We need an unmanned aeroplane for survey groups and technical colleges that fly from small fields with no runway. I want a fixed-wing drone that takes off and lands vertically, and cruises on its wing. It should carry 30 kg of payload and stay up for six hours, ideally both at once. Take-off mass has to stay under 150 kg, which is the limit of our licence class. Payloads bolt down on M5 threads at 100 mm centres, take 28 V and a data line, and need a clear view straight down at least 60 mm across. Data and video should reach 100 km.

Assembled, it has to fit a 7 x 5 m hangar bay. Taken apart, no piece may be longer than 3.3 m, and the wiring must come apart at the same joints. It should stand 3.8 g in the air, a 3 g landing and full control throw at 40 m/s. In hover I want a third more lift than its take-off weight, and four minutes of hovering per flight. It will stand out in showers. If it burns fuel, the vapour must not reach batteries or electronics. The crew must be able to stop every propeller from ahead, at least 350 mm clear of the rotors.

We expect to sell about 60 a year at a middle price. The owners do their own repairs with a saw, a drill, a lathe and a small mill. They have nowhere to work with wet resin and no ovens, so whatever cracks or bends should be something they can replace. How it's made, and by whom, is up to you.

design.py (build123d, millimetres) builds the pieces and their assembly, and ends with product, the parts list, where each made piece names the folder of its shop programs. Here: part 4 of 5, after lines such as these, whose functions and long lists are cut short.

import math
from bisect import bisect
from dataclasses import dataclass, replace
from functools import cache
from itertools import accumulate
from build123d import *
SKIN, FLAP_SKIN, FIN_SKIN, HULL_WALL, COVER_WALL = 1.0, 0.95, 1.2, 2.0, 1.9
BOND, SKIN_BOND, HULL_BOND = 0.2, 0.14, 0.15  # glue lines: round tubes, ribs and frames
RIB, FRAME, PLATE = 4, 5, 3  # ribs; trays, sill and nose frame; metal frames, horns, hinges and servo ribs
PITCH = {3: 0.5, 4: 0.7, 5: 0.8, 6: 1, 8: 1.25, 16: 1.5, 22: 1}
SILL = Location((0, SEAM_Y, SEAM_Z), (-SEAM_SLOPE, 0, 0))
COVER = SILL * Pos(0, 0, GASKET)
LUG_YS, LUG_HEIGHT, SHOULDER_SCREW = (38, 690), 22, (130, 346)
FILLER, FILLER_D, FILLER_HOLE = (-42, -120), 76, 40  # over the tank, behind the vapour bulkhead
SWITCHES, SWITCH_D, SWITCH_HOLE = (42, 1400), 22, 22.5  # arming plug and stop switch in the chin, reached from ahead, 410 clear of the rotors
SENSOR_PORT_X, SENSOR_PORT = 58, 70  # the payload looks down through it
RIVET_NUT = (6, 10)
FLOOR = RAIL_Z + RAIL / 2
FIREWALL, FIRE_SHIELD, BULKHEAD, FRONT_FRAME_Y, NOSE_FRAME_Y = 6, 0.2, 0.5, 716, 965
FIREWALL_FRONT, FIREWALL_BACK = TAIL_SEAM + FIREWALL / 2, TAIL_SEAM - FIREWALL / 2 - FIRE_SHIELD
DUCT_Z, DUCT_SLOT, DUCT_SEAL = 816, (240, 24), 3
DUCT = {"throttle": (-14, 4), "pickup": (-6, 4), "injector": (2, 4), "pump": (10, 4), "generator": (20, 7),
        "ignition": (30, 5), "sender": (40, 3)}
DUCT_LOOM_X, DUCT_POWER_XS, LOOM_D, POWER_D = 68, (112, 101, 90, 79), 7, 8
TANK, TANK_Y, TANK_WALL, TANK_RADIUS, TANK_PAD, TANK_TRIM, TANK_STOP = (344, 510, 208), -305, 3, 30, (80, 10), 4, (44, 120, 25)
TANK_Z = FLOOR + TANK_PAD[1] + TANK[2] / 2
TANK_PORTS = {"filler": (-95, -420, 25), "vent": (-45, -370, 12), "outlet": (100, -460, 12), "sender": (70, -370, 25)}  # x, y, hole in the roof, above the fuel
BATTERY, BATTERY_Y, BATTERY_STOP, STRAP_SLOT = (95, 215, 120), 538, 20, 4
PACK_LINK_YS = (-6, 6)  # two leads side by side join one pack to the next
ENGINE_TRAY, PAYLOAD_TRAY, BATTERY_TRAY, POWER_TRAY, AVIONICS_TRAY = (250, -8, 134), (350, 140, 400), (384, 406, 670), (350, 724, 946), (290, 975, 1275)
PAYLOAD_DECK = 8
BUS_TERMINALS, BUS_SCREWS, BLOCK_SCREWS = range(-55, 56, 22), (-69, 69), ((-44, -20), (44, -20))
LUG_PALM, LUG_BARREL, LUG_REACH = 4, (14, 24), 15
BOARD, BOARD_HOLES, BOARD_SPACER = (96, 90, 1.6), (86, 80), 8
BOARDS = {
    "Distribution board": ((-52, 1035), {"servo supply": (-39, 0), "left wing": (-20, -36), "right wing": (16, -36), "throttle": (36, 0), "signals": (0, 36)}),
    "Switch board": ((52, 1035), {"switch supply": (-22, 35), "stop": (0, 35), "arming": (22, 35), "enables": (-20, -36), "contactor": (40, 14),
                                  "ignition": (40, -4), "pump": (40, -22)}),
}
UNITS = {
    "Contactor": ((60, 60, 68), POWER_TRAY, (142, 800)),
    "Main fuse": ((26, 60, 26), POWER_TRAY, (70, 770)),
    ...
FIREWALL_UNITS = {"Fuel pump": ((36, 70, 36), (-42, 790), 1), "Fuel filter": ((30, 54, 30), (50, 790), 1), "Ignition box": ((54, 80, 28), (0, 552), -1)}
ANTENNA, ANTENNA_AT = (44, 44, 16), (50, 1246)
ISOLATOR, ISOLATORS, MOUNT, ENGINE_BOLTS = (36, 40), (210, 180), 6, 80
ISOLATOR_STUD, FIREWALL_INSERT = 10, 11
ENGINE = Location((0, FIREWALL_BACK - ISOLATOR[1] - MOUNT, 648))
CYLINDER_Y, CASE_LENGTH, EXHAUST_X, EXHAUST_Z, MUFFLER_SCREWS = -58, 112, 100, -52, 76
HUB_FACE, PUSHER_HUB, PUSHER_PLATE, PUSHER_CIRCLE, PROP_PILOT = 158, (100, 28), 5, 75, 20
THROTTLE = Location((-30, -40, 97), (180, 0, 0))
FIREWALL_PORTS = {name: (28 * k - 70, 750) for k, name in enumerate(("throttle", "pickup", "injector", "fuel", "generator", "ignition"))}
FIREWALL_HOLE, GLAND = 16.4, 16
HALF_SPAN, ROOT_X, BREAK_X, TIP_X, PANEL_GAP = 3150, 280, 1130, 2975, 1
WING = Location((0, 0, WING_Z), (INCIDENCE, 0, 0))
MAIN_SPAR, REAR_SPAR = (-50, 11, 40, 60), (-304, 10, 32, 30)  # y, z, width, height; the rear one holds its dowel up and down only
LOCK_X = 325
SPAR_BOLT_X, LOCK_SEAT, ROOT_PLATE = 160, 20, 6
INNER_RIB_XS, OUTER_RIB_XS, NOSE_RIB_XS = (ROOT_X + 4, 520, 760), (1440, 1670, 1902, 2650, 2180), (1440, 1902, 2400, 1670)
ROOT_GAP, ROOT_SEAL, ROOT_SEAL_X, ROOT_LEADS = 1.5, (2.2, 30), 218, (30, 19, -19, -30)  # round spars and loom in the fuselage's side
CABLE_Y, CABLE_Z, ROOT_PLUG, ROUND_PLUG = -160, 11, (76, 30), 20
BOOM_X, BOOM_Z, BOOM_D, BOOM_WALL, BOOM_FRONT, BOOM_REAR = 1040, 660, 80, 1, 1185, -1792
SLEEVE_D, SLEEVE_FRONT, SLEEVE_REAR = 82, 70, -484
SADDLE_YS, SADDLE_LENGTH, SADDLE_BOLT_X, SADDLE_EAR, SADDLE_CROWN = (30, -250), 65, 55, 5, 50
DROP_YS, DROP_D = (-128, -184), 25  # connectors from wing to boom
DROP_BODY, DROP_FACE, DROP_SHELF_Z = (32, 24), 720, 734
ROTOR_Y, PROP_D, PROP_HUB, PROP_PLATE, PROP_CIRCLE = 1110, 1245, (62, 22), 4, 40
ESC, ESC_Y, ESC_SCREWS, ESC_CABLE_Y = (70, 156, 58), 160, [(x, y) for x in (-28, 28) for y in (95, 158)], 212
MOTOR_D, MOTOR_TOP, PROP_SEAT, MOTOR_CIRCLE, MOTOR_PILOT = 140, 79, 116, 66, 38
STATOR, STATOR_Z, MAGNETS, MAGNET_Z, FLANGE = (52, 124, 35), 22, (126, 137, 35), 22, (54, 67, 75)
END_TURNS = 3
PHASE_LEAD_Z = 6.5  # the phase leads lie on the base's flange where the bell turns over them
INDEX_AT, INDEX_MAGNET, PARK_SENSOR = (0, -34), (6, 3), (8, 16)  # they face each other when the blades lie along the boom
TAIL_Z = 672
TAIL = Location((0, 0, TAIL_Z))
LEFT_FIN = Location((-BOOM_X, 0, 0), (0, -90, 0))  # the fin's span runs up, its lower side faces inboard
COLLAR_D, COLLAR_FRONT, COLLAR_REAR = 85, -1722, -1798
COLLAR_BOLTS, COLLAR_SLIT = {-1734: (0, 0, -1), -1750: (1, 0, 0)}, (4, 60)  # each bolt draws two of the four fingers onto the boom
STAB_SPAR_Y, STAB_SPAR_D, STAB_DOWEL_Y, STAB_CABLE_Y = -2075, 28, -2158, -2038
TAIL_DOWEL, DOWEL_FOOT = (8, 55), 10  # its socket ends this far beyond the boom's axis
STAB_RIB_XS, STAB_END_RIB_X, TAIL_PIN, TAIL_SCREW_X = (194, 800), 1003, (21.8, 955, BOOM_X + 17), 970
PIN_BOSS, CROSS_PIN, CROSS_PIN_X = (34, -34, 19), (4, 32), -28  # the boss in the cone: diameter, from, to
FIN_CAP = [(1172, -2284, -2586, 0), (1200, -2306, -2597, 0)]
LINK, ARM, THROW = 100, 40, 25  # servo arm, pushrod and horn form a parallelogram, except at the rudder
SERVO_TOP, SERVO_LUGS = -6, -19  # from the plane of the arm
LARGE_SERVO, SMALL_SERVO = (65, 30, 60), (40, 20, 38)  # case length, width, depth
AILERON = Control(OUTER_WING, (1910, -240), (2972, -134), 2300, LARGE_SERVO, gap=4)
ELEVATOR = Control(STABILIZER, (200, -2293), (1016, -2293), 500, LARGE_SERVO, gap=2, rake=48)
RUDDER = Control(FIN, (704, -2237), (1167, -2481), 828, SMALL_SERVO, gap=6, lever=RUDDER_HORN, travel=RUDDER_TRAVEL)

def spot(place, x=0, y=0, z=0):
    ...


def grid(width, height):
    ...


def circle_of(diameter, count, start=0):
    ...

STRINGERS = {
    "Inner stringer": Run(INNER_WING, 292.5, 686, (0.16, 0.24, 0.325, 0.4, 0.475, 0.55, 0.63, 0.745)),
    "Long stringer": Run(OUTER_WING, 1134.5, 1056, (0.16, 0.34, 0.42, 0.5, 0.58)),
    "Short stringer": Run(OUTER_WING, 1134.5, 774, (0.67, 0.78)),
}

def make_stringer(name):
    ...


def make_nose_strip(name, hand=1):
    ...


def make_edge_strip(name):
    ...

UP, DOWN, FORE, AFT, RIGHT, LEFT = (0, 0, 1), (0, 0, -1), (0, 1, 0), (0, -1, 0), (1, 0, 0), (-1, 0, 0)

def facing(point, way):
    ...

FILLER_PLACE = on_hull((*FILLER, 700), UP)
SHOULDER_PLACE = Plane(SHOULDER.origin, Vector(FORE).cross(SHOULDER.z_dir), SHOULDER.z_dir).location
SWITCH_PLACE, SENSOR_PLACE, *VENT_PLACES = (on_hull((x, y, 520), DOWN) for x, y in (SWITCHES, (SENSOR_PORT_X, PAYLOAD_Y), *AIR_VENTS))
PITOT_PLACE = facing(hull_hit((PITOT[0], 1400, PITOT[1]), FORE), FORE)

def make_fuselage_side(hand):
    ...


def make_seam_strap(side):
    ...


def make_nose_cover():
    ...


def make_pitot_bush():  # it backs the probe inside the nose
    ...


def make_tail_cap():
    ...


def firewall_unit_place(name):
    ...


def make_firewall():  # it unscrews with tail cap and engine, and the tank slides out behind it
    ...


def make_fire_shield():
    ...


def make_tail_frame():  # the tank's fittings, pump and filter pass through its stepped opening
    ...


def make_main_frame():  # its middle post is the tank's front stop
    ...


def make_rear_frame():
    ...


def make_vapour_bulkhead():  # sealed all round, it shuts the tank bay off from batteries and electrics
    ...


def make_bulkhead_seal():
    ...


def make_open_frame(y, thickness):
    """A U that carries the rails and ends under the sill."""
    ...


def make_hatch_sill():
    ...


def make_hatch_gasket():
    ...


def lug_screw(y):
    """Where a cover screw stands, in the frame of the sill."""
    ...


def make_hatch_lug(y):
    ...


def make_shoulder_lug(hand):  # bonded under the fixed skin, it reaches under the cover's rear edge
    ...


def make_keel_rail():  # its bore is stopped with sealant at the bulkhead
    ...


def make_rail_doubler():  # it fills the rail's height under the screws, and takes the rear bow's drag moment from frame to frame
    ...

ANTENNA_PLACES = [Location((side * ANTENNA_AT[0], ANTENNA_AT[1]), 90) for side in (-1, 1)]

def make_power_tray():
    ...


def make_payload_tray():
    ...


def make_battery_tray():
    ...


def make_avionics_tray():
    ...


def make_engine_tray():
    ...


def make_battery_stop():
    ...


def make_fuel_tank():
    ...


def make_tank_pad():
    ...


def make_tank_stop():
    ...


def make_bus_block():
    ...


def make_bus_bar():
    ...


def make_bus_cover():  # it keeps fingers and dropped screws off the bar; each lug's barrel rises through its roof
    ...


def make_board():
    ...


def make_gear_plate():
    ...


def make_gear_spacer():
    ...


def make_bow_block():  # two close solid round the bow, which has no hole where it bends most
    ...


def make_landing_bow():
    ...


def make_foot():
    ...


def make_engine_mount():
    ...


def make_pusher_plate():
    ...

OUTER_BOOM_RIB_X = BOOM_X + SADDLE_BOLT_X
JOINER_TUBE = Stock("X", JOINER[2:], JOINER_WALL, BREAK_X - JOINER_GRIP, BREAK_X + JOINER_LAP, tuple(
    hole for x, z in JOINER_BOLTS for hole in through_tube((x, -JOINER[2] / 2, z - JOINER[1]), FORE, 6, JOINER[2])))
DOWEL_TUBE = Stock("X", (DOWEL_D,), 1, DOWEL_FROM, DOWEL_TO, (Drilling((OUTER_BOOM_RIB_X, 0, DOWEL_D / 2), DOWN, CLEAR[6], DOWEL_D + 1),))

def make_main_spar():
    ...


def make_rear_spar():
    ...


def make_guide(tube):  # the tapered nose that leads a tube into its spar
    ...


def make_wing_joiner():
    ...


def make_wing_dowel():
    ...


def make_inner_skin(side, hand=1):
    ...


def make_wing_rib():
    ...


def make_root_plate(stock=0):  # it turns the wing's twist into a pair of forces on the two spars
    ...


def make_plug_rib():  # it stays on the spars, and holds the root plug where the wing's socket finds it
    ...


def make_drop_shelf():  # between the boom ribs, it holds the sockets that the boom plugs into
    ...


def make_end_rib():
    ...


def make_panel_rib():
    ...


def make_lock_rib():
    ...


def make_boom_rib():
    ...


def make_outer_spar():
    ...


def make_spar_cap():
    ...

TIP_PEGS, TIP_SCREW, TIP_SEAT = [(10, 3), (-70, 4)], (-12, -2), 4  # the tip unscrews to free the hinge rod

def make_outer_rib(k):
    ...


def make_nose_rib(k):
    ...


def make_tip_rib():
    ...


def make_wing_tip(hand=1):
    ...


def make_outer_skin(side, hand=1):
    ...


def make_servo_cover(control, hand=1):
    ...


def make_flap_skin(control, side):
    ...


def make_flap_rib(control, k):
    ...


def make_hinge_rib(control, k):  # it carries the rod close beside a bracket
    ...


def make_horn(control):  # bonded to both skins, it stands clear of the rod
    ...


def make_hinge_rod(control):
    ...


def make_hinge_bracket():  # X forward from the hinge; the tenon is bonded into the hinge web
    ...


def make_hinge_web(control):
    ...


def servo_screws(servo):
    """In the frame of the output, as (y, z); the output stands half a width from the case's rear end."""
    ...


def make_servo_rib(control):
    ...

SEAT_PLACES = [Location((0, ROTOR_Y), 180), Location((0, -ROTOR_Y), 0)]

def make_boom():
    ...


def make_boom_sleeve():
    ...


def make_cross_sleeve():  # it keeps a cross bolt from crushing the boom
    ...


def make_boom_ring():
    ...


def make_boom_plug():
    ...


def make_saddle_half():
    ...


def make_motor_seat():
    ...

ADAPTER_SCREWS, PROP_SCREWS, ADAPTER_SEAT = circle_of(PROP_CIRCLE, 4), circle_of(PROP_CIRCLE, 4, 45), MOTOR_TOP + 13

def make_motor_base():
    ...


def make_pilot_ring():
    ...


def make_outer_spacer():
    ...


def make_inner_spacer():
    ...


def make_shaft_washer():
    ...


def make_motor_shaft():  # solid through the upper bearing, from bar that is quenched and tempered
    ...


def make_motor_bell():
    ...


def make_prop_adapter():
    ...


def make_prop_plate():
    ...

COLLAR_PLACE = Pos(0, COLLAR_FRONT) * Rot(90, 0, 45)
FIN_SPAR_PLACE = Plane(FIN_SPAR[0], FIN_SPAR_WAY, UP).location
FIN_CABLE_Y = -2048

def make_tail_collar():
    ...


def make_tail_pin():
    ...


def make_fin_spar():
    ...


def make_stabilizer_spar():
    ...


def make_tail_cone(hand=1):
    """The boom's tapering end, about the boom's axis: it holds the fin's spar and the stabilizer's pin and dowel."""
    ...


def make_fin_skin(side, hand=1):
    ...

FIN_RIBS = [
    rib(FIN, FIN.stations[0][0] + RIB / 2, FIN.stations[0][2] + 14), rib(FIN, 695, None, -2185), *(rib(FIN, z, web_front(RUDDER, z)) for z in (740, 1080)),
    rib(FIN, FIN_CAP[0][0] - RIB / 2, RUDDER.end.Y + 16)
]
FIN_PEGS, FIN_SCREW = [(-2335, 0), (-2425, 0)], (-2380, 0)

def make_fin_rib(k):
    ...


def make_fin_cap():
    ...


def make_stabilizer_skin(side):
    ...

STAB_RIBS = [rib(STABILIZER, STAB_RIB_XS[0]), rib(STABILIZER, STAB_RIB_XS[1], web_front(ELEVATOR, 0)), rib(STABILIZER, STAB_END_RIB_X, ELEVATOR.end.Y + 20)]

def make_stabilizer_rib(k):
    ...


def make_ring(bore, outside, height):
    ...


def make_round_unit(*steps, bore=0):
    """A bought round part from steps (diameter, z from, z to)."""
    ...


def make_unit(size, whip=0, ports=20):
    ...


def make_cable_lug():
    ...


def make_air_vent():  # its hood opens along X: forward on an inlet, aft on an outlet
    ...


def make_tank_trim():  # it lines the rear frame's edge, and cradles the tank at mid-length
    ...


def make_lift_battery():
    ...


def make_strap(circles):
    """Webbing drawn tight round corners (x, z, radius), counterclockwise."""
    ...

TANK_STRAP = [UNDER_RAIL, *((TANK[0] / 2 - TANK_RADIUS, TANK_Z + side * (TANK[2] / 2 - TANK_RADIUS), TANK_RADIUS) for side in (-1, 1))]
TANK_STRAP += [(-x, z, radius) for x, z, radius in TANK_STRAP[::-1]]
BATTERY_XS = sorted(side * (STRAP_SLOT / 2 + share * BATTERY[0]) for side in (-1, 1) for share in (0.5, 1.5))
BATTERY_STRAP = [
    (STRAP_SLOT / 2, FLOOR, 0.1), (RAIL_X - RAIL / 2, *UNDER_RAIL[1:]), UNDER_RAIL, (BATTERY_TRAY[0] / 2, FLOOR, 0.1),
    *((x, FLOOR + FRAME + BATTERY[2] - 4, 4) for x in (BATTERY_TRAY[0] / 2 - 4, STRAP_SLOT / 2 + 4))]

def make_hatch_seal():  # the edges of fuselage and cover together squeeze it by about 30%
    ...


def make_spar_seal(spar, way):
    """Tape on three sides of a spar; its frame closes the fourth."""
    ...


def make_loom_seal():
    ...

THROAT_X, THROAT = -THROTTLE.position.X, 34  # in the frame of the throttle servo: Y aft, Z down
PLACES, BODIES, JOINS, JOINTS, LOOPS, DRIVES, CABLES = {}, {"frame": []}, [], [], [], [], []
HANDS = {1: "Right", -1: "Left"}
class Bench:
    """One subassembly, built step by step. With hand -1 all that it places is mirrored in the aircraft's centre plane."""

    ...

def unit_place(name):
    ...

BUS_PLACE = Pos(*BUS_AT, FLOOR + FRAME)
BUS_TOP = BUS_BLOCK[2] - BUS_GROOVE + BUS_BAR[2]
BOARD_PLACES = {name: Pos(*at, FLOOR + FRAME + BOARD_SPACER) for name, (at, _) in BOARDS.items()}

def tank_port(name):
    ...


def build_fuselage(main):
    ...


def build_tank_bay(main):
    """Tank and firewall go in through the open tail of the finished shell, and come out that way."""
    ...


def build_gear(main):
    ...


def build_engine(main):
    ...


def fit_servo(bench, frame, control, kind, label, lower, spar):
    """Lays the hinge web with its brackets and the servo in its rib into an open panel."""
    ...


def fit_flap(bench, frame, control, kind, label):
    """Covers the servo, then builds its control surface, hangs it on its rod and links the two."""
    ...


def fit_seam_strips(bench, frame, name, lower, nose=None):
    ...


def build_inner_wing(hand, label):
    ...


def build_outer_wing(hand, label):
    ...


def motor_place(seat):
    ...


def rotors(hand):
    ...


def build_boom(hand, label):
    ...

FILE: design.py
def build_fin(hand, label):
    """The left fin is the one drawn; the right one is its mirror image."""
    bench, out, axis = Bench(f"{label} fin", -hand), Plane(LEFT_FIN).z_dir, Pos(-BOOM_X, 0, BOOM_Z)
    inner = bench.put(f"{label} fin inner skin", LEFT_FIN)
    core = Bench(f"{label} fin core", -hand)
    cone = core.put(f"{label} tail cone", axis)
    along = Plane(LEFT_FIN * FIN_SPAR_PLACE).x_dir
    spar = core.flat("Fin spar", LEFT_FIN * FIN_SPAR_PLACE, along, glue=cone)
    inside = [core.flat(f"Fin rib {letter}", LEFT_FIN * web.place, along, 520, glue=spar) for letter, web in zip("CD", FIN_RIBS[2:])]
    bench.bring(core, out)
    inside += fit_servo(bench, LEFT_FIN, RUDDER, "Rudder", label, inner, spar)
    inside += [bench.flat(f"Fin rib {'ABCDE'[k]}", LEFT_FIN * FIN_RIBS[k].place, out) for k in (0, 1, 4)]
    JOINS.extend([piece, inner, "glue"] for piece in inside)
    bench.put("Nutplate", LEFT_FIN * facing((FIN_CAP[0][0] - RIB, *FIN_SCREW), RIGHT), out, glue=inside[-1])
    bench.put(f"{label} fin outer skin", LEFT_FIN, out, glue=[inner, *inside])
    fit_flap(bench, LEFT_FIN, RUDDER, "Rudder", label)
    bench.flat("Fin cap", LEFT_FIN)
    bench.drive("Screw M3x16", [LEFT_FIN * facing((FIN_CAP[0][0] + TIP_SEAT, *FIN_SCREW), RIGHT)])
    collar = bench.put("Tail collar", axis * COLLAR_PLACE * Rot(0, 0, 90 * (hand > 0)), FORE, glue=cone)
    plug = axis * facing((0, BOOM_REAR, 0), FORE)
    bench.step([socket := bench.copy("Tail socket", plug), bench.copy("Tail plug", plug)], FORE, 100)  # the plug belongs to the boom's loom
    JOINS.append([socket, collar, "glue"])
    pin = bench.put("Tail pin", Pos(-TAIL_PIN[1], STAB_SPAR_Y, TAIL_Z) * Rot(0, -90, 0), RIGHT, flip="y", glue=cone)
    bench.drive("Cross pin", [Pos(-BOOM_X - CROSS_PIN_X, STAB_SPAR_Y, TAIL_Z - CROSS_PIN[1] / 2)], glue=[cone, pin])
    bench.drive("Tail dowel", [facing((-BOOM_X - DOWEL_FOOT, STAB_DOWEL_Y, TAIL_Z), RIGHT)], glue=cone)
    return bench


def build_tail():
    tail = Bench("tail")
    lower, ladder = tail.put("Stabilizer lower skin", TAIL), Bench("stabilizer frame")
    spar, inside = ladder.put("Stabilizer spar", TAIL * Pos(0, STAB_SPAR_Y)), []
    for ladder.hand in HANDS:
        inside += [ladder.flat(f"Stabilizer rib {letter}", TAIL * web.place, RIGHT, 850, glue=spar) for letter, web in zip("ABC", STAB_RIBS)]
    strips = fit_seam_strips(tail, TAIL, "stabilizer", lower)
    tail.bring(ladder)
    for tail.hand, label in HANDS.items():
        inside += fit_servo(tail, TAIL, ELEVATOR, "Elevator", label, lower, spar)
    JOINS.extend([piece, lower, "glue"] for piece in inside)
    tail.put("Stabilizer upper skin", TAIL, glue=[lower, *inside, *strips])
    for tail.hand, label in HANDS.items():
        fit_flap(tail, TAIL, ELEVATOR, "Elevator", label)
        tail.bring(build_fin(tail.hand, label), RIGHT)
        tail.drive("Screw M5x12", [TAIL * facing((TAIL_SCREW_X, STAB_SPAR_Y, -STAB_SPAR_D / 2), DOWN)])
    return tail


def build_aircraft():
    main = Bench("aircraft")
    build_fuselage(main)
    build_tank_bay(main)
    build_gear(main)
    build_engine(main)
    for main.hand, label in HANDS.items():
        main.bring(build_inner_wing(main.hand, label), RIGHT, 1000)
        main.drive("Screw M6x45", [WING * Pos(LOCK_X, REAR_SPAR[0], REAR_SPAR[1] + LOCK_SEAT)])
        boom, saddles = build_boom(main.hand, label), [Pos(BOOM_X, y, BOOM_Z) for y in SADDLE_YS]
        main.bring(boom, DOWN, 400)
        caps = [place * Rot(0, 180, 0) for place in saddles]
        main.drive("Saddle half", caps)
        main.drive("Screw M6x20", [cap * Pos(side * SADDLE_BOLT_X, 0, SADDLE_EAR) for cap in caps for side in (1, -1)])
        main.drive("Screw M6x16", [cap * Pos(0, 0, SADDLE_CROWN) for cap in caps])
    main.bring(build_tail(), AFT)
    JOINS.extend([f"Tail collar-{k}", f"Boom-{k}", "clamp"] for k in (1, 2))
    for main.hand, label in HANDS.items():
        for y, way in COLLAR_BOLTS.items():
            main.bolt("Screw M6x95", [facing((BOOM_X, y, BOOM_Z), way) * Pos(0, 0, COLLAR_D / 2)], COLLAR_D, 120)
        main.bring(build_outer_wing(main.hand, label), RIGHT, 360)
        main.drive("Screw M6x45", [WING * facing((OUTER_BOOM_RIB_X, REAR_SPAR[0], REAR_SPAR[1] - LOCK_SEAT), DOWN)])
        for name, seat, spin in rotors(main.hand):
            hub = motor_place(seat) * Pos(0, 0, PROP_SEAT) * Rot(0, 0, 90)
            main.put("Lift propeller CCW" if spin > 0 else "Lift propeller CW", hub * Pos(0, 0, PROP_HUB[1] / 2), body=name)
            main.put("Prop plate", hub * Pos(0, 0, PROP_HUB[1] + PROP_PLATE / 2), body=name)
            main.drive("Button screw M6x40", [hub * Pos(x, y, PROP_HUB[1] + PROP_PLATE) for x, y in PROP_SCREWS], body=name)
    main.drive("Nose cover", [COVER], 450)
    for main.hand in HANDS:
        for place in (*(SILL * lug_screw(y) for y in LUG_YS), SHOULDER_PLACE):
            main.drive("Button screw M4x10", [place])
    return main.steps


# ---------------------------------------------------------------- wiring and hoses; all but the plug leads
# Cable ties, hose clips, and the spare length at the firewall and at the tail and controller plugs are left out


def lead(d, colour, *points, hand=1):
    """A cable along straight runs, its corners rounded to four diameters where the runs leave room."""
    points = [Vector(hand * Vector(p).X, Vector(p).Y, Vector(p).Z) for p in points]
    ways = [(b - a).normalized() for a, b in zip(points, points[1:])]
    through = [(points[0], ways[0])]
    for k in range(1, len(points) - 1):
        room = min((points[k] - points[n]).length * (0.9 if n in (0, len(points) - 1) else 0.48) for n in (k - 1, k + 1))
        reach = min(max(4 * d * math.tan(math.radians(ways[k - 1].get_angle(ways[k])) / 2), d), room)
        through += [(points[k] - ways[k - 1] * reach, ways[k - 1]), (points[k] + ways[k] * reach, ways[k])]
    through.append((points[-1], ways[-1]))
    CABLES.append({"d": d, "finish": f"{colour} rubber", "through": [["frame", [round(v, 1) for v in p], [round(v, 3) for v in way]] for p, way in through]})


def port(name, x=0, y=0, above=0):
    size, place = (UNITS[name][0], unit_place(name)) if name in UNITS else (FIREWALL_UNITS[name][0], firewall_unit_place(name))
    return spot(place, x, y, size[2] + 5 + above)


def header(name):
    return next(spot(BOARD_PLACES[board], *headers[name], BOARD[2]) for board, (_, headers) in BOARDS.items() if name in headers)


def level(point, z):
    return Vector(point.X, point.Y, z)


def jumper(d, colour, start, end, top=None):
    top = top or max(start.Z, end.Z) + 4.5 * d
    lead(d, colour, start, level(start, top), level(end, top), end)


LANE_X, LANE_END = 201, ENGINE_TRAY[2]


def trunk(d, start, side, lane, *onward):
    """From the avionics tray aft, beside the batteries and the payload."""
    z = 566 + 8 * lane
    top = max(z + 14, start.Z + 4.5 * d)
    lead(d, "grey", start, level(start, top), (side * LANE_X, min(start.Y, 1200) - 10, top), (side * LANE_X, 930, z), (side * LANE_X, LANE_END, z), *onward)


def duct(x, y=-400):
    """Up behind the payload, and aft through the bulkhead's seal."""
    return (x, 40, DUCT_Z), (x, y, DUCT_Z)


def gland(name):
    """Out through one of the firewall's glands."""
    x, z = FIREWALL_PORTS[name]
    return (x, FIREWALL_FRONT + 80, z), (x, FIREWALL_BACK - 48, z)


def to_engine(name, start, *onward):
    x, d = DUCT[name]
    lead(d, "black", start, level(start, 620), *duct(x), *gland(name), *onward)


def wire_lift_rail():
    terminal = lambda pack, side, y=0: Vector(BATTERY_XS[pack] + side * 16, BATTERY_Y + y, FLOOR + FRAME + BATTERY[2] + 10)
    plus = [port("Branch fuse box", x) for x in BUS_TERMINALS]
    minus = [spot(BUS_PLACE, x, LUG_REACH, BUS_TOP + LUG_BARREL[1]) for x in BUS_TERMINALS]
    for pack in range(3):
        for y in PACK_LINK_YS:
            jumper(10, "red", terminal(pack, 1, y), terminal(pack + 1, -1, y))
    jumper(13, "red", terminal(3, 1), port("Main fuse", 0, -7))
    jumper(13, "black", terminal(0, -1), port("Current sensor", 0, -7))
    jumper(12, "red", port("Main fuse", -4, 7), port("Contactor", 4, -7))
    jumper(12, "red", port("Contactor", 0, 7), plus[2])
    jumper(12, "black", port("Current sensor", 0, 7), minus[3])
    for side in (1, -1):
        jumper(3, "red", port("Precharge unit", 5, side * 7), port("Contactor", 7, side * 7))
    jumper(4, "grey", header("contactor"), port("Precharge unit", -5, 7), 600)
    jumper(4, "grey", port("Precharge unit", -5, -7), port("Contactor", -7))
    jumper(3, "grey", port("Autopilot", 6, -8), port("Current sensor", -7), 590)
    for hand in HANDS:
        flank = lambda start, z: (start, level(start, z), (hand * LANE_X, start.Y, z), (hand * LANE_X, LANE_END, z))
        starts = [(colour, pole[::hand][k]) for k in (5, 4) for colour, pole in (("red", plus), ("black", minus))]
        for k, ((colour, start), x, y) in enumerate(zip(starts, DUCT_POWER_XS, ROOT_LEADS)):
            end = spot(WING, hand * (ROOT_X - 18), CABLE_Y + y, CABLE_Z)
            lead(POWER_D, colour, *flank(start, 626 + 9 * k), *duct(hand * x, end.Y), (hand * 180, end.Y, end.Z), end)
        colour, start, end = *(("red", plus[3]) if hand > 0 else ("black", minus[2])), port("Generator regulator", 6 * hand)
        lead(POWER_D, colour, *flank(start, 662), level(end, 662), end)  # the starter's supply, one pole along each flank


def wire_avionics():
    for hand, label in HANDS.items():
        end = spot(WING, hand * (ROOT_X - 18), CABLE_Y, CABLE_Z)
        trunk(LOOM_D, header(f"{label.lower()} wing"), hand, 0, *duct(hand * DUCT_LOOM_X, end.Y), (hand * 170, end.Y, end.Z), end)
    for hand, name in zip(HANDS, ("arming", "stop")):
        start, rise = (Vector(hand * p.X, p.Y, p.Z) for p in (spot(SWITCH_PLACE, z=-30), spot(SWITCH_PLACE, z=-160)))
        lead(4, "grey", start, rise, level(header(name), rise.Z), header(name))
    for d, start, side, lane, end in (
        (4, header("ignition"), 1, 1, port("Engine controller", 5, 8)), (4, port("Autopilot", -6, -8), -1, 4, port("Engine controller", -5, 8)),
        (7, port("Power unit", 0, -8), -1, 5, port("Generator regulator", -4, 8)), (6, port("Radio", 0, -8), 1, 4, port("Payload socket", 0, 7))
    ):
        trunk(d, start, side, lane, level(end, 600), end)
    for d, start, end in (
        (7, port("Power unit", 0, 4), header("servo supply")), (4, port("Power unit", 6, -6), header("switch supply")),
        (6, port("Autopilot", 0, -8), header("signals")), (4, port("Autopilot", 0, -2), header("enables")),
        (4, port("Power unit", 6), port("Autopilot", -6)), (6, port("Backup battery"), port("Power unit", -6)),
        (4, port("Autopilot", 6, 2), port("Radio")), (3, port("Autopilot", 6, 8), port("Landing radar")),
        (5, port("Generator regulator", 5, 8), port("Payload socket", 0, -7))
    ):
        jumper(d, "grey", start, end)
    for place in ANTENNA_PLACES:
        jumper(3, "black", level(place.position, FLOOR + FRAME + ANTENNA[2] + 5), port("Autopilot", 0, 8))
    lead(4, "white", spot(PITOT_PLACE, z=-45), spot(PITOT_PLACE, z=-110), (0, 1330, 580), level(port("Autopilot", -6, 8), 580), port("Autopilot", -6, 8))


def wire_tank_bay():
    down_to = lambda name, z, end=20: (level(tank_port(name).position, z), spot(tank_port(name), z=end))
    out_of = lambda name, y, x=0: (port(name, x, y), port(name, x, y, 34))
    neck = spot(FILLER_PLACE, z=-22)
    for name, d, start, x, y in (("filler", 20, Vector(0, -FILLER_HOLE / 2), FILLER[0], -240), ("vent", 6, Vector(16, -12), -24, -300)):
        lead(d, "black", neck + start, (x, y, DUCT_Z), *down_to(name, DUCT_Z - 1))
    # In the tank a standpipe vents the top, and a weighted pick-up hose lies on the floor
    for name, drop, y, side in (("vent", 45, TANK_Y + 150, 1), ("outlet", 150, TANK_Y - 40, -1)):
        end = (TANK_PORTS[name][0] / 2, y, TANK_Z + side * (TANK[2] / 2 - TANK_WALL - 3))
        lead(6, "yellow", spot(tank_port(name), z=-12), spot(tank_port(name), z=-drop), end)
    inlet = port("Fuel filter", 0, 7)
    lead(6, "yellow", *out_of("Fuel filter", 7), *down_to("outlet", inlet.Z))
    lead(6, "yellow", *out_of("Fuel filter", -7), *out_of("Fuel pump", 7)[::-1])
    injector = spot(ENGINE * THROTTLE, THROAT_X, 0, -23)
    lead(6, "black", *out_of("Fuel pump", -7), *gland("fuel"), injector + Vector(14, 34, 26), injector + Vector(10, -8, 26), injector + Vector(10, -8))
    trunk(DUCT["pump"][1], header("pump"), 1, 2, *duct(DUCT["pump"][0]), *out_of("Fuel pump", 0, 7)[::-1])
    trunk(DUCT["sender"][1], port("Autopilot", 6, -3), 1, 6, *duct(DUCT["sender"][0], -300), *down_to("sender", DUCT_Z, 14))


def wire_engine():
    servo, injector = spot(ENGINE * THROTTLE, SERVO_TOP - SMALL_SERVO[2], 10), spot(ENGINE * THROTTLE, THROAT_X - 12, 0, -23)
    x, d = DUCT["throttle"]
    trunk(d, header("throttle"), -1, 1, *duct(x), *gland("throttle"), (-104, -664, servo.Z + 18), servo + Vector(-26, 0, 0), servo)
    to_engine("generator", port("Generator regulator", 0, -8), spot(ENGINE, 44, -85, 80), spot(ENGINE, 30, -104, 41))
    to_engine("pickup", port("Engine controller", -6, -8), spot(ENGINE, -38, -9, 75), spot(ENGINE, -36, -9, 53))
    to_engine("injector", port("Engine controller", 0, -8), injector + Vector(0, 34, 20), injector + Vector(0, 0, 20), injector)
    (width, length, height), (x, z), _ = FIREWALL_UNITS["Ignition box"]
    box = lambda right, up: Vector(x + right, FIREWALL_BACK - height / 2, z + up)
    to_engine("ignition", port("Engine controller", 6, -8), spot(ENGINE, 44, 2, 76), spot(ENGINE, 10, 30, 56), box(0, 70), box(0, width / 2))
    lead(7, "black", box(28, width / 2), box(28, 70), spot(ENGINE, 122, 16, 54), spot(ENGINE, 130, -45, 66), spot(ENGINE, 218, -58, 135), spot(ENGINE, 212, -58, 14))
    lead(7, "black", port("Ignition box"), port("Ignition box", above=24), spot(ENGINE, -46, -26, -104), spot(ENGINE, -56, -106, -130),
         spot(ENGINE, -140, -104, -128), spot(ENGINE, -208, -66, -58), spot(ENGINE, -212, -58, -14))


def wire_side(hand):
    socket = lambda y, z=0, x=ROOT_X + 22: spot(WING, x, CABLE_Y + y, CABLE_Z + z)
    servo = lambda frame, control: [spot(frame * control.horn, SERVO_TOP - control.servo[2] - gap, LINK + 10) for gap in (24, 0)]

    def to_drop(start, y):
        top = Vector(BOOM_X, y, DROP_FACE + DROP_BODY[1])
        return [start, socket(start.Y - CABLE_Y, 0, 800), Vector(BOOM_X - 110, y, top.Z + 40), level(top, top.Z + 40), top]

    def from_drop(y, z):
        return [Vector(BOOM_X, y, BOOM_Z + SLEEVE_D / 2 - 8), Vector(BOOM_X, y, z)]

    for seat, drop in zip(SEAT_PLACES, DROP_YS):
        place = motor_place(seat)
        end = spot(place, 0, ESC_CABLE_Y, -14)
        start, *wing, top = to_drop(socket(math.copysign(24, drop - CABLE_Y)), drop)
        bottom, *boom = *from_drop(drop, BOOM_Z - 8), level(end, BOOM_Z - 8)
        for d, colour, (x, y, z) in ((POWER_D, "red", (3, 3, 3)), (POWER_D, "black", (-3, -3, -3)), (3, "grey", (-5, 5, -9))):
            lead(d, colour, start + Vector(0, y, z), *(point + Vector(x, y, z) for point in wing), top + Vector(x, y), hand=hand)
            lead(d, colour, bottom + Vector(x, y), *(point + Vector(x, y, z) for point in boom), end + Vector(x, y), hand=hand)
        phase = (ESC_Y - ESC[1] / 2, PHASE_LEAD_Z), (60, PHASE_LEAD_Z), (51, STATOR_Z - END_TURNS)
        for x in (-8, 0, 8):
            lead(7, "black", *(spot(place, x, y, z) for y, z in phase), hand=hand)
        sensor = [(20, ESC_Y - ESC[1] / 2, 7), (22, 52, 7), (40, 16, 16), (33, -20, 16), (18, -30, 16), (18, -30, 64), (PARK_SENSOR[0] / 2, INDEX_AT[1], 64)]
        lead(2, "grey", *(spot(place, *point) for point in sensor), hand=hand)
    lead(4, "grey", socket(4), socket(0, 0, BREAK_X - PANEL_GAP - 18), hand=hand)
    lead(4, "grey", socket(0, 0, BREAK_X + 18), socket(10, 0, OUTER_RIB_XS[0]), socket(50, -2, OUTER_RIB_XS[2]), *servo(WING, AILERON), hand=hand)
    tail, aside = lambda x, y, z=0: (BOOM_X + x, y, BOOM_Z + z), Vector(6, -6)
    lead(5, "grey", socket(-4), *(point + aside for point in to_drop(socket(2), DROP_YS[1])[1:]), hand=hand)
    lead(5, "grey", *(point + aside for point in from_drop(DROP_YS[1], BOOM_Z - 24)), tail(6, -1600, -24), tail(8.5, -1700, -8.5), tail(8.5, -1754, -8.5),
         tail(4, BOOM_REAR + 18, -4), hand=hand)
    elevator = servo(TAIL, ELEVATOR)
    lead(
        3, "grey", tail(-4, BOOM_REAR - 18), tail(-16, -1950), tail(-15, STAB_CABLE_Y, TAIL_Z - BOOM_Z), (elevator[0].X + 40, STAB_CABLE_Y, TAIL_Z),
        (elevator[0].X, STAB_SPAR_Y + 22, TAIL_Z + 16.5), (elevator[0].X, STAB_SPAR_Y - 22, TAIL_Z + 17.5), *elevator, hand=hand
    )
    rudder = [Vector(-p.X, p.Y, p.Z) for p in servo(LEFT_FIN, RUDDER)]
    lead(
        3, "grey", tail(4, BOOM_REAR - 18), tail(16, -1950), tail(16, -2020), tail(0, FIN_CABLE_Y), tail(0, FIN_CABLE_Y, 42), tail(0, -2140, 62),
        tail(0, -2140, 110), *rudder, hand=hand
    )


# ---------------------------------------------------------------- materials and parts list

LAMINATE, BARE_LAMINATE, HOT_LAMINATE = ("ABS", "white paint"), ("ABS", "white plastic"), ("PC", "white paint")
SANDWICH, SPONGE = ("plywood", "dark grey paint"), ("foam", "black rubber")
NYLON, PAINTED_NYLON = ("PA12", "white plastic"), ("PA12", "white paint")
ALLOY, BLACK_ALLOY, GREY_ALLOY = (("aluminium 6061-T6", finish) for finish in ("aluminium", "black anodised", "dark grey anodised"))
STRONG_ALLOY, PAINTED_ALLOY, SPRING_ALLOY = (("aluminium 7075-T6", finish) for finish in ("aluminium", "white paint", "#2a2b2e paint"))
PROFILE, PAINTED_PROFILE = (("aluminium 6063-T6", finish) for finish in ("aluminium", "white paint"))
SLIDING_ALLOY, SHAFT_STEEL = ("aluminium 7075-T6", "grey anodised"), ("alloy steel 42CrMo4", "blackened steel")
SPRUCE, NITRILE, STAINLESS_SHEET = ("spruce", "spruce"), ("rubber NBR", "black rubber"), ("stainless steel 304", "stainless steel")
STAINLESS, COPPER, CIRCUIT = ("stainless steel 303", "stainless steel"), ("copper", "copper"), ("FR4", "green plastic")
POLYTHENE, PHENOLIC, RUBBER = ("HDPE", "white plastic"), ("phenolic laminate", "black plastic"), ("rubber NR", "black rubber")
MADE = {
    LAMINATE: ["Right fuselage side", "Left fuselage side", "Nose cover", "Right inner upper skin", "Right inner lower skin", "Right outer upper skin",
        "Right outer lower skin", "Left inner upper skin", "Left inner lower skin", "Left outer upper skin", "Left outer lower skin", "Right fin outer skin",
        "Right fin inner skin", "Left fin outer skin", "Left fin inner skin", "Stabilizer upper skin", "Stabilizer lower skin", "Aileron skin A",
        "Aileron skin B", "Elevator skin A", "Elevator skin B", "Rudder skin A", "Rudder skin B"],
    HOT_LAMINATE: ["Tail cap"],
    BARE_LAMINATE: ["Crown strap", "Keel strap", "Inner nose strip", "Right outer nose strip", "Left outer nose strip", "Stabilizer nose strip"],
    SPRUCE: [*STRINGERS, "Inner edge strip", "Outer edge strip", "Stabilizer edge strip"],
    SANDWICH: ["Firewall", "Nose frame", "Hatch sill", "Power tray", "Payload tray", "Battery tray", "Avionics tray", "Engine tray", "Wing rib", "End rib", "Panel rib",
        "Tip rib", "Outer rib A", "Outer rib B", "Outer rib C", "Outer rib D", "Nose rib A", "Nose rib B", "Nose rib C", "Fin rib A", "Fin rib B", "Fin rib C",
        "Fin rib D", "Fin rib E", "Stabilizer rib A", "Stabilizer rib B", "Stabilizer rib C", "Aileron root rib", "Aileron end rib", "Aileron hinge web",
        "Aileron hinge rib A", "Aileron hinge rib B", "Aileron hinge rib C", "Elevator root rib", "Elevator end rib", "Elevator hinge web",
        "Elevator hinge rib", "Outer rib E", "Nose rib D", "Plug rib", "Drop shelf",
        "Rudder root rib", "Rudder end rib", "Rudder hinge web", "Rudder hinge rib A", "Rudder hinge rib B", "Rudder hinge rib C"],
    ALLOY: ["Main frame", "Rear frame", "Front frame", "Battery stop", "Gear spacer", "Engine mount", "Aileron servo rib", "Elevator servo rib", "Rudder servo rib",
        "Boom plug", "Pilot ring", "Outer spacer", "Inner spacer", "Tail frame", "Vapour bulkhead", "Spar cap"],
    SPONGE: ["Hatch gasket", "Tank stop"],
    NITRILE: ["Tank pad", "Bulkhead seal"],
    STAINLESS_SHEET: ["Fire shield"],
    NYLON: ["Rear hatch lug", "Front hatch lug", "Right shoulder lug", "Left shoulder lug", "Pitot bush", "Bus cover", "Joiner guide", "Dowel guide"],
    SLIDING_ALLOY: ["Main spar", "Rear spar", "Wing joiner", "Wing dowel"],
    STRONG_ALLOY: ["Keel rail", "Bow block", "Gear plate", "Rail doubler", "Boom rib", "Root plate", "Outer spar",
        "Aileron hinge rod", "Elevator hinge rod", "Rudder hinge rod", "Cross sleeve", "Tail pin", "Fin spar", "Stabilizer spar"],
    POLYTHENE: ["Fuel tank"],
    PHENOLIC: ["Bus block", "Hinge bracket"],
    COPPER: ["Bus bar"],
    CIRCUIT: [*BOARDS],
    SPRING_ALLOY: ["Landing bow"],
    RUBBER: ["Foot"],
    BLACK_ALLOY: [
        "Pusher plate", "Lock rib", "Aileron horn", "Elevator horn", "Rudder horn", "Boom ring", "Motor base", "Tail collar", "Prop adapter", "Prop plate"
    ],
    PAINTED_NYLON: ["Right wing tip", "Right tail cone", "Right aileron servo cover", "Right elevator servo cover", "Right rudder servo cover", "Left wing tip",
        "Left tail cone", "Left aileron servo cover", "Left elevator servo cover", "Left rudder servo cover", "Fin cap"],
    PAINTED_ALLOY: ["Boom", "Boom sleeve"],
    PROFILE: ["Saddle half"],
    PAINTED_PROFILE: ["Motor seat"],
    STAINLESS: ["Shaft washer"],
    SHAFT_STEEL: ["Motor shaft"],
    GREY_ALLOY: ["Motor bell"],
}


def thread(d, start, way, length, male=False):
    return {"male": male, "d": d, "pitch": PITCH[d], "from": list(start), "to": list(Vector(start) + Vector(way) * length)}


def unit(name, grams, finish="black plastic", **words):
    return {"bought": name, "grams": grams, "finish": finish, **words}


TWIN = "two-stroke opposed twin petrol engine 220 cc 16 kW with throttle body and starter-generator"
BOUGHT = {
    "Engine": unit(TWIN, 5600, "#1c1c1e paint", material="aluminium", threads=[
        *(thread(8, (x, 0, z), AFT, 16) for x, z in grid(ENGINE_BOLTS, ENGINE_BOLTS)),
        *(thread(5, (x, CYLINDER_Y + y, EXHAUST_Z), UP, 20) for x, y in grid(2 * EXHAUST_X, MUFFLER_SCREWS))]),
    "Crankshaft": unit(TWIN, 1300, "blackened steel", threads=[thread(8, (x, y, HUB_FACE), DOWN, 14) for x, y in circle_of(PUSHER_CIRCLE, 6)]),
    "Generator stator": unit(TWIN, 650, "copper"),
    "Generator rotor": unit(TWIN, 450, "aluminium"),
    "Throttle body": unit(TWIN, 240, "aluminium", threads=[thread(3, (SERVO_LUGS + PLATE, y, z), RIGHT, 10) for y, z in servo_screws(SMALL_SERVO)]),
    "Throttle valve": unit(TWIN, 25, "brass"),
    "Air filter": unit("air filter with hose clip, neck 42", 70, "#6e1019 plastic"),
    "Muffler": unit("can muffler for 110 cc cylinder", 280, "stainless steel"),
    "Engine isolator": unit(
        "vibration isolator 36 x 40, M8 x 10 stud and M8 socket", 75, "#2a1518 plastic",
        threads=[thread(8, (0, 0, 0), DOWN, ISOLATOR_STUD, True), thread(8, (0, 0, ISOLATOR[1]), DOWN, 12)]
    ),
    "Pusher propeller": unit("carbon pusher propeller 32 x 18", 380, "white paint"),
    **{f"Lift propeller {spin}": unit(f"carbon propeller 49 x 20 {spin}", 400, "#2c2d33 plastic") for spin in ("CW", "CCW")},
    **{
        name: unit("frameless outrunner motor kit 124 x 35, 36N42P, 100 V 12 kW", grams, finish)
        for name, grams, finish in (("Motor stator", 1400, "copper"), ("Magnet ring", 605, "steel"))
    },
    **{f"Bearing {name} ring": unit("BEARING 6004", grams, "steel") for name, grams in (("inner", 22), ("outer", 47))},
    "Park sensor": unit("Hall sensor 5 V, potted", 3),
    "Index magnet": {"bought": "MAGNET 6x3"},
    **{
        name: unit("brushless speed controller 24S 100 V 200 A, CAN, potted, with keyed plug", grams, "#17191b paint")
        for name, grams in (("Speed controller", 650), ("Controller plug", 16))
    },
    **{
        name: unit("digital servo 65 x 30 x 60, 24 V 2.8 A 6 N m, steel gears, magnetic encoder", grams)
        for name, grams in (("Large servo", 190), ("Large servo arm", 10))
    },
    **{
        name: unit("digital servo 40 x 20 x 38, 24 V 1.4 A 4 N m, steel gears, magnetic encoder", grams)
        for name, grams in (("Small servo", 72), ("Small servo arm", 8))
    },
    **{
        name: unit("digital servo 40 x 20 x 38, 24 V 0.5 A 1 N m, steel gears", grams, "aluminium")
        for name, grams in (("Throttle servo", 56), ("Throttle servo output", 4))
    },
    **{name: unit("ball link pushrod M3, 100 between centres", grams, "stainless steel") for name, grams in (("Pushrod", 9), ("Link ball", 1))},
    "Root socket": unit("keyed blind-mate socket with floating contacts, 4 x 200 A and 17 signal pins", 55),
    "Root plug": unit("keyed blind-mate plug, 4 x 200 A and 17 signal pins", 55),
    "Drop socket": unit("keyed blind-mate socket with floating contacts, 2 x 200 A and 9 signal pins", 30),
    "Drop plug": unit("keyed blind-mate plug, 2 x 200 A and 9 signal pins", 35),
    **{name: unit("keyed round connector, 6 pins 10 A", 14) for name in ("Tail socket", "Tail plug")},
    "Panel socket": unit("keyed blind-mate socket, 3 pins 10 A", 10),
    "Panel plug": unit("keyed blind-mate plug, 3 pins 10 A", 12),
    "Lift battery": unit("lithium battery pack 6S 22.2 V 32 Ah 20C with protection and thermistor", 4900, "#27415f plastic"),
    "Backup battery": unit("lithium battery pack 6S 22.2 V 1.4 Ah 20C with protection and thermistor, in a hard case", 220, "#27415f plastic"),
    "Contactor": unit("sealed DC contactor 500 A, 800 A for 60 s, coil 12 V", 430),
    "Main fuse": unit("fuse 630 A 125 V in holder", 90),
    "Branch fuse box": unit("covered fuse box 125 V with common bar, 4 x 160 A and 40 A", 300),
    "Payload socket": unit("payload socket 28 V with fuse 10 A, Ethernet and CAN", 40),
    "Current sensor": unit("Hall current sensor 800 A", 60),
    "Precharge unit": unit("precharge module: relay, resistor 47 ohm 25 W and delayed output for the contactor coil", 40),
    "Fuel pump": unit("fuel pump 12 V 12 W 3 bar with regulator", 180, "aluminium"),
    "Fuel filter": unit("fuel filter 10 micron", 40, "aluminium"),
    "Engine controller": unit("engine control unit 12 V with injector and ignition outputs", 110),
    "Generator regulator": unit("starter-generator regulator 28 V 800 W with fused 24S starting input", 420, "aluminium"),
    "Ignition box": unit("twin ignition module 12 V with trigger input", 160, "aluminium"),
    "Autopilot": unit("autopilot 12 V with inertial sensors, barometer and air data sensor", 110),
    "Radio": unit("data and video radio 12 V 100 km with whip antenna", 160, "aluminium"),
    "Power unit": unit("three independent DC converters, 14 to 30 V in: 24 V 20 A, and two of 12 V 10 A in parallel through diodes", 480, "aluminium"),
    "Landing radar": unit("radar altimeter 24 GHz 12 V", 60),
    "Satellite antenna": unit("GNSS antenna with compass", 40, "white plastic"),
    "Pitot probe": unit("pitot-static probe 8 x 295", 35, "aluminium"),
    "Arming plug": unit("arming plug in sealed panel socket 22", 25, "red plastic", threads=[thread(SWITCH_D, (0, 0, 0), DOWN, 30, True)]),
    "Ignition switch": unit("latching stop switch 22, sealed, 5 A", 25, "red plastic", threads=[thread(SWITCH_D, (0, 0, 0), DOWN, 30, True)]),
    "Panel nut": unit("knurled panel nut M22 x 1", 2, threads=[thread(SWITCH_D, (0, 0, 0), UP, 6)]),
    "Filler cap": unit("flush fuel filler 76 with vented cap", 80, "dark grey paint"),
    **{
        f"{name} grommet": unit(f"NBR rubber grommet for a hole of {hole}", grams, "black rubber", material="rubber NBR")
        for name, hole, grams in (("Large tank", 25, 2.5), ("Small tank", 12, 1), ("Boom", DROP_D, 2))
    },
    "Cable gland": unit("nylon cable gland M16 x 1.5, long thread, grips 4 to 8, IP68", 6, threads=[thread(GLAND, (0, 0, 0), DOWN, 15, True)]),
    "Gland nut": unit("nylon lock nut M16 x 1.5", 1.5, threads=[thread(GLAND, (0, 0, 0), UP, 5)]),
    "Filler spigot": unit("push-in tank spigot 20", 10, "aluminium"),
    "Hose nipple": unit("push-in tank nipple 8", 12, "brass"),
    "Fuel sender": unit("push-in capacitive fuel level sender 20 x 200", 70),
    "Tank trim": unit("NBR edge trim for sheet of 3", 50, "black rubber", material="rubber NBR"),
    "Air vent": unit("hooded air vent 40 with gauze", 8, "white plastic"),
    "Sensor window": unit("flanged optical window 70", 40, "clear", material="glass"),
    "Tank strap": unit("webbing strap 25 x 1200 with buckle", 45, "black fabric", material="fabric"),
    "Battery strap": unit("webbing strap 25 x 750 with buckle", 30, "black fabric", material="fabric"),
    "Hatch seal": unit("EPDM sponge cord 4", 3, "black rubber", material="foam"),
    **{
        f"{name} spar seal": unit("self-adhesive EPDM sponge tape 2.2 x 30", grams, "black rubber", material="foam")
        for name, grams in (("Main", 2), ("Rear", 1.2))
    },
    "Loom seal": unit("slit EPDM sponge cable seal 80 x 34 x 30", 9, "black rubber", material="foam"),
    "Cable lug": unit("copper angled ring terminal M6", 14, "copper"),
    "Board spacer": unit("nylon spacer 3.2 x 7 x 8", 0.3, "white plastic"),
    "Payload insert": unit("flanged knurled insert M5", 3, "brass", threads=[thread(5, (0, 0, 1.5), DOWN, PAYLOAD_DECK + 1.5)]),
    "Firewall insert": unit("flanged knurled insert M8", 8, "brass", threads=[thread(8, (0, 0, 2), DOWN, FIREWALL + 2)]),
    "Rivet nut": unit("knurled flush rivet nut M4", 1.2, "zinc steel", threads=[thread(4, (0, 0, 0), DOWN, RIVET_NUT[1])]),
    "Nutplate": unit("self-locking nutplate M3 for bonding", 1.5, "aluminium", threads=[thread(3, (0, 0, 0), DOWN, 5)]),
    "Lug insert": {"bought": "INSERT M4x8"},
    "Tail dowel": {"bought": "ISO2338 8x55"},
    "Cross pin": {"bought": "ISO2338 4x32"},
}
STANDARDS = {"Screw": "ISO4762", "Button screw": "ISO7380", "Nut": "ISO10511", "Washer": "ISO7089"}


def parts_list():
    made = {
        name: {"folder": name.lower().replace(" ", "_"), "material": material, "finish": finish} for (material, finish), names in MADE.items() for name in names
    }
    fasteners = {name: name.rpartition(" ") for name in PLACES if name not in made and name not in BOUGHT}
    return made | BOUGHT | {name: {"bought": f"{STANDARDS[kind]} {size}", "finish": "blackened steel"} for name, (kind, _, size) in fasteners.items()}


def copies(name, piece):
    return [place * piece for place in PLACES[name]]


def flying(lift, push, **surfaces):
    moves = {name: 360 * lift * spin for hand in HANDS for name, _, spin in rotors(hand)} | {"pusher": 360 * push, "throttle": surfaces.pop("throttle")}
    return moves | {
        f"{label.lower()} {kind}": angle for kind in ("aileron", "elevator", "rudder") for label, angle in zip(HANDS.values(), surfaces.get(kind, (0, 0)))
    }


if __name__ == "__main__":
    order = build_aircraft()
    wire_lift_rail()
    wire_avionics()
    wire_tank_bay()
    wire_engine()
    for hand in HANDS:
        wire_side(hand)

    assembly = Compound(children=[
        *copies("Right fuselage side", make_fuselage_side(1)),  # Right fuselage side
        *copies("Left fuselage side", make_fuselage_side(-1)),  # Left fuselage side
        *copies("Nose cover", make_nose_cover()),  # Nose cover
        *copies("Tail cap", make_tail_cap()),  # Tail cap
        *copies("Crown strap", make_seam_strap(1)),  # Crown strap
        *copies("Keel strap", make_seam_strap(-1)),  # Keel strap
        *copies("Firewall", make_firewall()),  # Firewall
        *copies("Fire shield", make_fire_shield()),  # Fire shield
        *copies("Tail frame", make_tail_frame()),  # Tail frame
        *copies("Vapour bulkhead", make_vapour_bulkhead()),  # Vapour bulkhead
        *copies("Bulkhead seal", make_bulkhead_seal()),  # Bulkhead seal
        *copies("Nose frame", make_open_frame(NOSE_FRAME_Y, FRAME)),  # Nose frame
        *copies("Hatch sill", make_hatch_sill()),  # Hatch sill
        *copies("Power tray", make_power_tray()),  # Power tray
        *copies("Payload tray", make_payload_tray()),  # Payload tray
        *copies("Battery tray", make_battery_tray()),  # Battery tray
        *copies("Avionics tray", make_avionics_tray()),  # Avionics tray
        *copies("Engine tray", make_engine_tray()),  # Engine tray
        *copies("Main frame", make_main_frame()),  # Main frame
        *copies("Rear frame", make_rear_frame()),  # Rear frame

        *copies("Front frame", make_open_frame(FRONT_FRAME_Y, PLATE)),  # Front frame
        *copies("Hatch gasket", make_hatch_gasket()),  # Hatch gasket
        *copies("Tank pad", make_tank_pad()),  # Tank pad
        *copies("Tank stop", make_tank_stop()),  # Tank stop
        *copies("Rear hatch lug", make_hatch_lug(LUG_YS[0])),  # Rear hatch lug
        *copies("Front hatch lug", make_hatch_lug(LUG_YS[1])),  # Front hatch lug
        *copies("Right shoulder lug", make_shoulder_lug(1)),  # Right shoulder lug
        *copies("Left shoulder lug", make_shoulder_lug(-1)),  # Left shoulder lug
        *copies("Pitot bush", make_pitot_bush()),  # Pitot bush
        *copies("Bus cover", make_bus_cover()),  # Bus cover
        *copies("Keel rail", make_keel_rail()),  # Keel rail
        *copies("Rail doubler", make_rail_doubler()),  # Rail doubler
        *copies("Battery stop", make_battery_stop()),  # Battery stop
        *copies("Fuel tank", make_fuel_tank()),  # Fuel tank
        *copies("Bus block", make_bus_block()),  # Bus block
        *copies("Bus bar", make_bus_bar()),  # Bus bar
        *copies("Distribution board", make_board()),  # Distribution board
        *copies("Switch board", make_board()),  # Switch board
        *copies("Bow block", make_bow_block()),  # Bow block
        *copies("Gear plate", make_gear_plate()),  # Gear plate
        *copies("Gear spacer", make_gear_spacer()),  # Gear spacer
        *copies("Landing bow", make_landing_bow()),  # Landing bow
        *copies("Foot", make_foot()),  # Foot
        *copies("Engine mount", make_engine_mount()),  # Engine mount
        *copies("Pusher plate", make_pusher_plate()),  # Pusher plate
        *copies("Main spar", make_main_spar()),  # Main spar
        *copies("Rear spar", make_rear_spar()),  # Rear spar
        *copies("Wing joiner", make_wing_joiner()),  # Wing joiner
        *copies("Wing dowel", make_wing_dowel()),  # Wing dowel
        *copies("Joiner guide", make_guide(JOINER_TUBE)),  # Joiner guide
        *copies("Dowel guide", make_guide(DOWEL_TUBE)),  # Dowel guide
        *copies("Plug rib", make_plug_rib()),  # Plug rib
        *copies("Drop shelf", make_drop_shelf()),  # Drop shelf
        *copies("Inner stringer", make_stringer("Inner stringer")),  # Inner stringer
        *copies("Long stringer", make_stringer("Long stringer")),  # Long stringer
        *copies("Short stringer", make_stringer("Short stringer")),  # Short stringer
        *copies("Inner nose strip", make_nose_strip("inner")),  # Inner nose strip
        *copies("Right outer nose strip", make_nose_strip("outer")),  # Right outer nose strip
        *copies("Left outer nose strip", make_nose_strip("outer", -1)),  # Left outer nose strip
        *copies("Stabilizer nose strip", make_nose_strip("stabilizer")),  # Stabilizer nose strip
        *copies("Inner edge strip", make_edge_strip("inner")),  # Inner edge strip
        *copies("Outer edge strip", make_edge_strip("outer")),  # Outer edge strip
        *copies("Stabilizer edge strip", make_edge_strip("stabilizer")),  # Stabilizer edge strip
        *copies("Right inner upper skin", make_inner_skin(1)),  # Right inner upper skin
        *copies("Right inner lower skin", make_inner_skin(-1)),  # Right inner lower skin
        *copies("Right outer upper skin", make_outer_skin(1)),  # Right outer upper skin
        *copies("Right outer lower skin", make_outer_skin(-1)),  # Right outer lower skin
        *copies("Left inner upper skin", make_inner_skin(1, -1)),  # Left inner upper skin
        *copies("Left inner lower skin", make_inner_skin(-1, -1)),  # Left inner lower skin
        *copies("Left outer upper skin", make_outer_skin(1, -1)),  # Left outer upper skin
        *copies("Left outer lower skin", make_outer_skin(-1, -1)),  # Left outer lower skin
        *copies("Wing rib", make_wing_rib()),  # Wing rib
        *copies("End rib", make_end_rib()),  # End rib
        *copies("Panel rib", make_panel_rib()),  # Panel rib
        *copies("Tip rib", make_tip_rib()),  # Tip rib
        *copies("Lock rib", make_lock_rib()),  # Lock rib
        *copies("Boom rib", make_boom_rib()),  # Boom rib
        *copies("Root plate", make_root_plate()),  # Root plate
        *copies("Outer spar", make_outer_spar()),  # Outer spar
        *copies("Spar cap", make_spar_cap()),  # Spar cap
        *copies("Outer rib A", make_outer_rib(0)),  # Outer rib A
        *copies("Outer rib B", make_outer_rib(1)),  # Outer rib B
        *copies("Outer rib C", make_outer_rib(2)),  # Outer rib C
        *copies("Outer rib D", make_outer_rib(3)),  # Outer rib D
        *copies("Outer rib E", make_outer_rib(4)),  # Outer rib E
        *copies("Nose rib A", make_nose_rib(0)),  # Nose rib A
        *copies("Nose rib B", make_nose_rib(1)),  # Nose rib B
        *copies("Nose rib C", make_nose_rib(2)),  # Nose rib C
        *copies("Nose rib D", make_nose_rib(3)),  # Nose rib D
        *copies("Fin rib A", make_fin_rib(0)),  # Fin rib A
        *copies("Fin rib B", make_fin_rib(1)),  # Fin rib B
        *copies("Fin rib C", make_fin_rib(2)),  # Fin rib C
        *copies("Fin rib D", make_fin_rib(3)),  # Fin rib D
        *copies("Fin rib E", make_fin_rib(4)),  # Fin rib E
        *copies("Stabilizer rib A", make_stabilizer_rib(0)),  # Stabilizer rib A
        *copies("Stabilizer rib B", make_stabilizer_rib(1)),  # Stabilizer rib B
        *copies("Stabilizer rib C", make_stabilizer_rib(2)),  # Stabilizer rib C
        *copies("Right wing tip", make_wing_tip()),  # Right wing tip
        *copies("Right tail cone", make_tail_cone()),  # Right tail cone
        *copies("Right aileron servo cover", make_servo_cover(AILERON)),  # Right aileron servo cover
        *copies("Right elevator servo cover", make_servo_cover(ELEVATOR)),  # Right elevator servo cover
        *copies("Right rudder servo cover", make_servo_cover(RUDDER, -1)),  # Right rudder servo cover
        *copies("Right fin outer skin", make_fin_skin(1, -1)),  # Right fin outer skin
        *copies("Right fin inner skin", make_fin_skin(-1, -1)),  # Right fin inner skin
        *copies("Left wing tip", make_wing_tip(-1)),  # Left wing tip
        *copies("Left tail cone", make_tail_cone(-1)),  # Left tail cone
        *copies("Left aileron servo cover", make_servo_cover(AILERON, -1)),  # Left aileron servo cover
        *copies("Left elevator servo cover", make_servo_cover(ELEVATOR, -1)),  # Left elevator servo cover
        *copies("Left rudder servo cover", make_servo_cover(RUDDER)),  # Left rudder servo cover
        *copies("Left fin outer skin", make_fin_skin(1)),  # Left fin outer skin
        *copies("Left fin inner skin", make_fin_skin(-1)),  # Left fin inner skin
        *copies("Fin cap", make_fin_cap()),  # Fin cap
        *copies("Stabilizer upper skin", make_stabilizer_skin(1)),  # Stabilizer upper skin
        *copies("Stabilizer lower skin", make_stabilizer_skin(-1)),  # Stabilizer lower skin
        *copies("Aileron skin A", make_flap_skin(AILERON, 1)),  # Aileron skin A
        *copies("Aileron skin B", make_flap_skin(AILERON, -1)),  # Aileron skin B
        *copies("Aileron root rib", make_flap_rib(AILERON, 0)),  # Aileron root rib
        *copies("Aileron end rib", make_flap_rib(AILERON, 1)),  # Aileron end rib
        *copies("Aileron horn", make_horn(AILERON)),  # Aileron horn
        *copies("Aileron hinge web", make_hinge_web(AILERON)),  # Aileron hinge web
        *copies("Aileron hinge rib A", make_hinge_rib(AILERON, 0)),  # Aileron hinge rib A
        *copies("Aileron hinge rib B", make_hinge_rib(AILERON, 1)),  # Aileron hinge rib B
        *copies("Aileron hinge rib C", make_hinge_rib(AILERON, 2)),  # Aileron hinge rib C
        *copies("Aileron hinge rod", make_hinge_rod(AILERON)),  # Aileron hinge rod
        *copies("Aileron servo rib", make_servo_rib(AILERON)),  # Aileron servo rib
        *copies("Elevator skin A", make_flap_skin(ELEVATOR, 1)),  # Elevator skin A
        *copies("Elevator skin B", make_flap_skin(ELEVATOR, -1)),  # Elevator skin B
        *copies("Elevator root rib", make_flap_rib(ELEVATOR, 0)),  # Elevator root rib
        *copies("Elevator end rib", make_flap_rib(ELEVATOR, 1)),  # Elevator end rib
        *copies("Elevator horn", make_horn(ELEVATOR)),  # Elevator horn
        *copies("Elevator hinge web", make_hinge_web(ELEVATOR)),  # Elevator hinge web
        *copies("Elevator hinge rib", make_hinge_rib(ELEVATOR, 0)),  # Elevator hinge rib
        *copies("Elevator hinge rod", make_hinge_rod(ELEVATOR)),  # Elevator hinge rod
        *copies("Elevator servo rib", make_servo_rib(ELEVATOR)),  # Elevator servo rib
        *copies("Rudder skin A", make_flap_skin(RUDDER, 1)),  # Rudder skin A
        *copies("Rudder skin B", make_flap_skin(RUDDER, -1)),  # Rudder skin B
        *copies("Rudder root rib", make_flap_rib(RUDDER, 0)),  # Rudder root rib
        *copies("Rudder end rib", make_flap_rib(RUDDER, 1)),  # Rudder end rib
        *copies("Rudder horn", make_horn(RUDDER)),  # Rudder horn
        *copies("Rudder hinge web", make_hinge_web(RUDDER)),  # Rudder hinge web
        *copies("Rudder hinge rib A", make_hinge_rib(RUDDER, 0)),  # Rudder hinge rib A
        *copies("Rudder hinge rib B", make_hinge_rib(RUDDER, 1)),  # Rudder hinge rib B
        *copies("Rudder hinge rib C", make_hinge_rib(RUDDER, 2)),  # Rudder hinge rib C
        *copies("Rudder hinge rod", make_hinge_rod(RUDDER)),  # Rudder hinge rod
        *copies("Rudder servo rib", make_servo_rib(RUDDER)),  # Rudder servo rib
        *copies("Hinge bracket", make_hinge_bracket()),  # Hinge bracket
        *copies("Boom", make_boom()),  # Boom
        *copies("Boom sleeve", make_boom_sleeve()),  # Boom sleeve
        *copies("Cross sleeve", make_cross_sleeve()),  # Cross sleeve
        *copies("Saddle half", make_saddle_half()),  # Saddle half
        *copies("Motor seat", make_motor_seat()),  # Motor seat
        *copies("Boom ring", make_boom_ring()),  # Boom ring
        *copies("Boom plug", make_boom_plug()),  # Boom plug
        *copies("Motor base", make_motor_base()),  # Motor base
        *copies("Pilot ring", make_pilot_ring()),  # Pilot ring
        *copies("Outer spacer", make_outer_spacer()),  # Outer spacer
        *copies("Inner spacer", make_inner_spacer()),  # Inner spacer
        *copies("Shaft washer", make_shaft_washer()),  # Shaft washer
        *copies("Motor shaft", make_motor_shaft()),  # Motor shaft
        *copies("Tail collar", make_tail_collar()),  # Tail collar
        *copies("Prop adapter", make_prop_adapter()),  # Prop adapter
        *copies("Tail pin", make_tail_pin()),  # Tail pin
        *copies("Motor bell", make_motor_bell()),  # Motor bell
        *copies("Prop plate", make_prop_plate()),  # Prop plate
        *copies("Fin spar", make_fin_spar()),  # Fin spar
        *copies("Stabilizer spar", make_stabilizer_spar()),  # Stabilizer spar
        *copies("Contactor", make_unit(UNITS["Contactor"][0])),  # Contactor
        *copies("Main fuse", make_unit(UNITS["Main fuse"][0])),  # Main fuse
        *copies("Current sensor", make_unit(UNITS["Current sensor"][0])),  # Current sensor
        *copies("Precharge unit", make_unit(UNITS["Precharge unit"][0])),  # Precharge unit
        *copies("Branch fuse box", make_unit(UNITS["Branch fuse box"][0], ports=126)),  # Branch fuse box
        *copies("Payload socket", make_unit(UNITS["Payload socket"][0])),  # Payload socket
        *copies("Fuel pump", make_unit(FIREWALL_UNITS["Fuel pump"][0])),  # Fuel pump
        *copies("Fuel filter", make_unit(FIREWALL_UNITS["Fuel filter"][0])),  # Fuel filter
        *copies("Engine controller", make_unit(UNITS["Engine controller"][0])),  # Engine controller
        *copies("Generator regulator", make_unit(UNITS["Generator regulator"][0])),  # Generator regulator
        *copies("Ignition box", make_unit(FIREWALL_UNITS["Ignition box"][0])),  # Ignition box
        *copies("Autopilot", make_unit(UNITS["Autopilot"][0])),  # Autopilot
        *copies("Power unit", make_unit(UNITS["Power unit"][0])),  # Power unit
        *copies("Backup battery", make_unit(UNITS["Backup battery"][0])),  # Backup battery
        *copies("Landing radar", make_unit(UNITS["Landing radar"][0])),  # Landing radar
        *copies("Radio", make_unit(UNITS["Radio"][0], whip=160)),  # Radio
        *copies("Satellite antenna", make_unit(ANTENNA)),  # Satellite antenna
        *copies("Lift battery", make_lift_battery()),  # Lift battery
        *copies("Battery strap", make_strap(BATTERY_STRAP)),  # Battery strap
        *copies("Tank strap", make_strap(TANK_STRAP)),  # Tank strap
        *copies("Hatch seal", make_hatch_seal()),  # Hatch seal
        *copies("Main spar seal", make_spar_seal(MAIN_SPAR, 1)),  # Main spar seal
        *copies("Rear spar seal", make_spar_seal(REAR_SPAR, -1)),  # Rear spar seal
        *copies("Loom seal", make_loom_seal()),  # Loom seal
        *copies("Tank trim", make_tank_trim()),  # Tank trim
        *copies("Air vent", make_air_vent()),  # Air vent
        *copies("Sensor window", make_round_unit((SENSOR_PORT - BOND, -HULL_WALL, 1), (SENSOR_PORT + 10, 0.1, 2))),  # Sensor window
        *copies("Cable lug", make_cable_lug()),  # Cable lug
        *copies("Board spacer", make_ring(3.2, 7, BOARD_SPACER)),  # Board spacer
        *copies("Payload insert", make_round_unit((7, -PAYLOAD_DECK, 0), (14, 0, 1.5), bore=5)),  # Payload insert
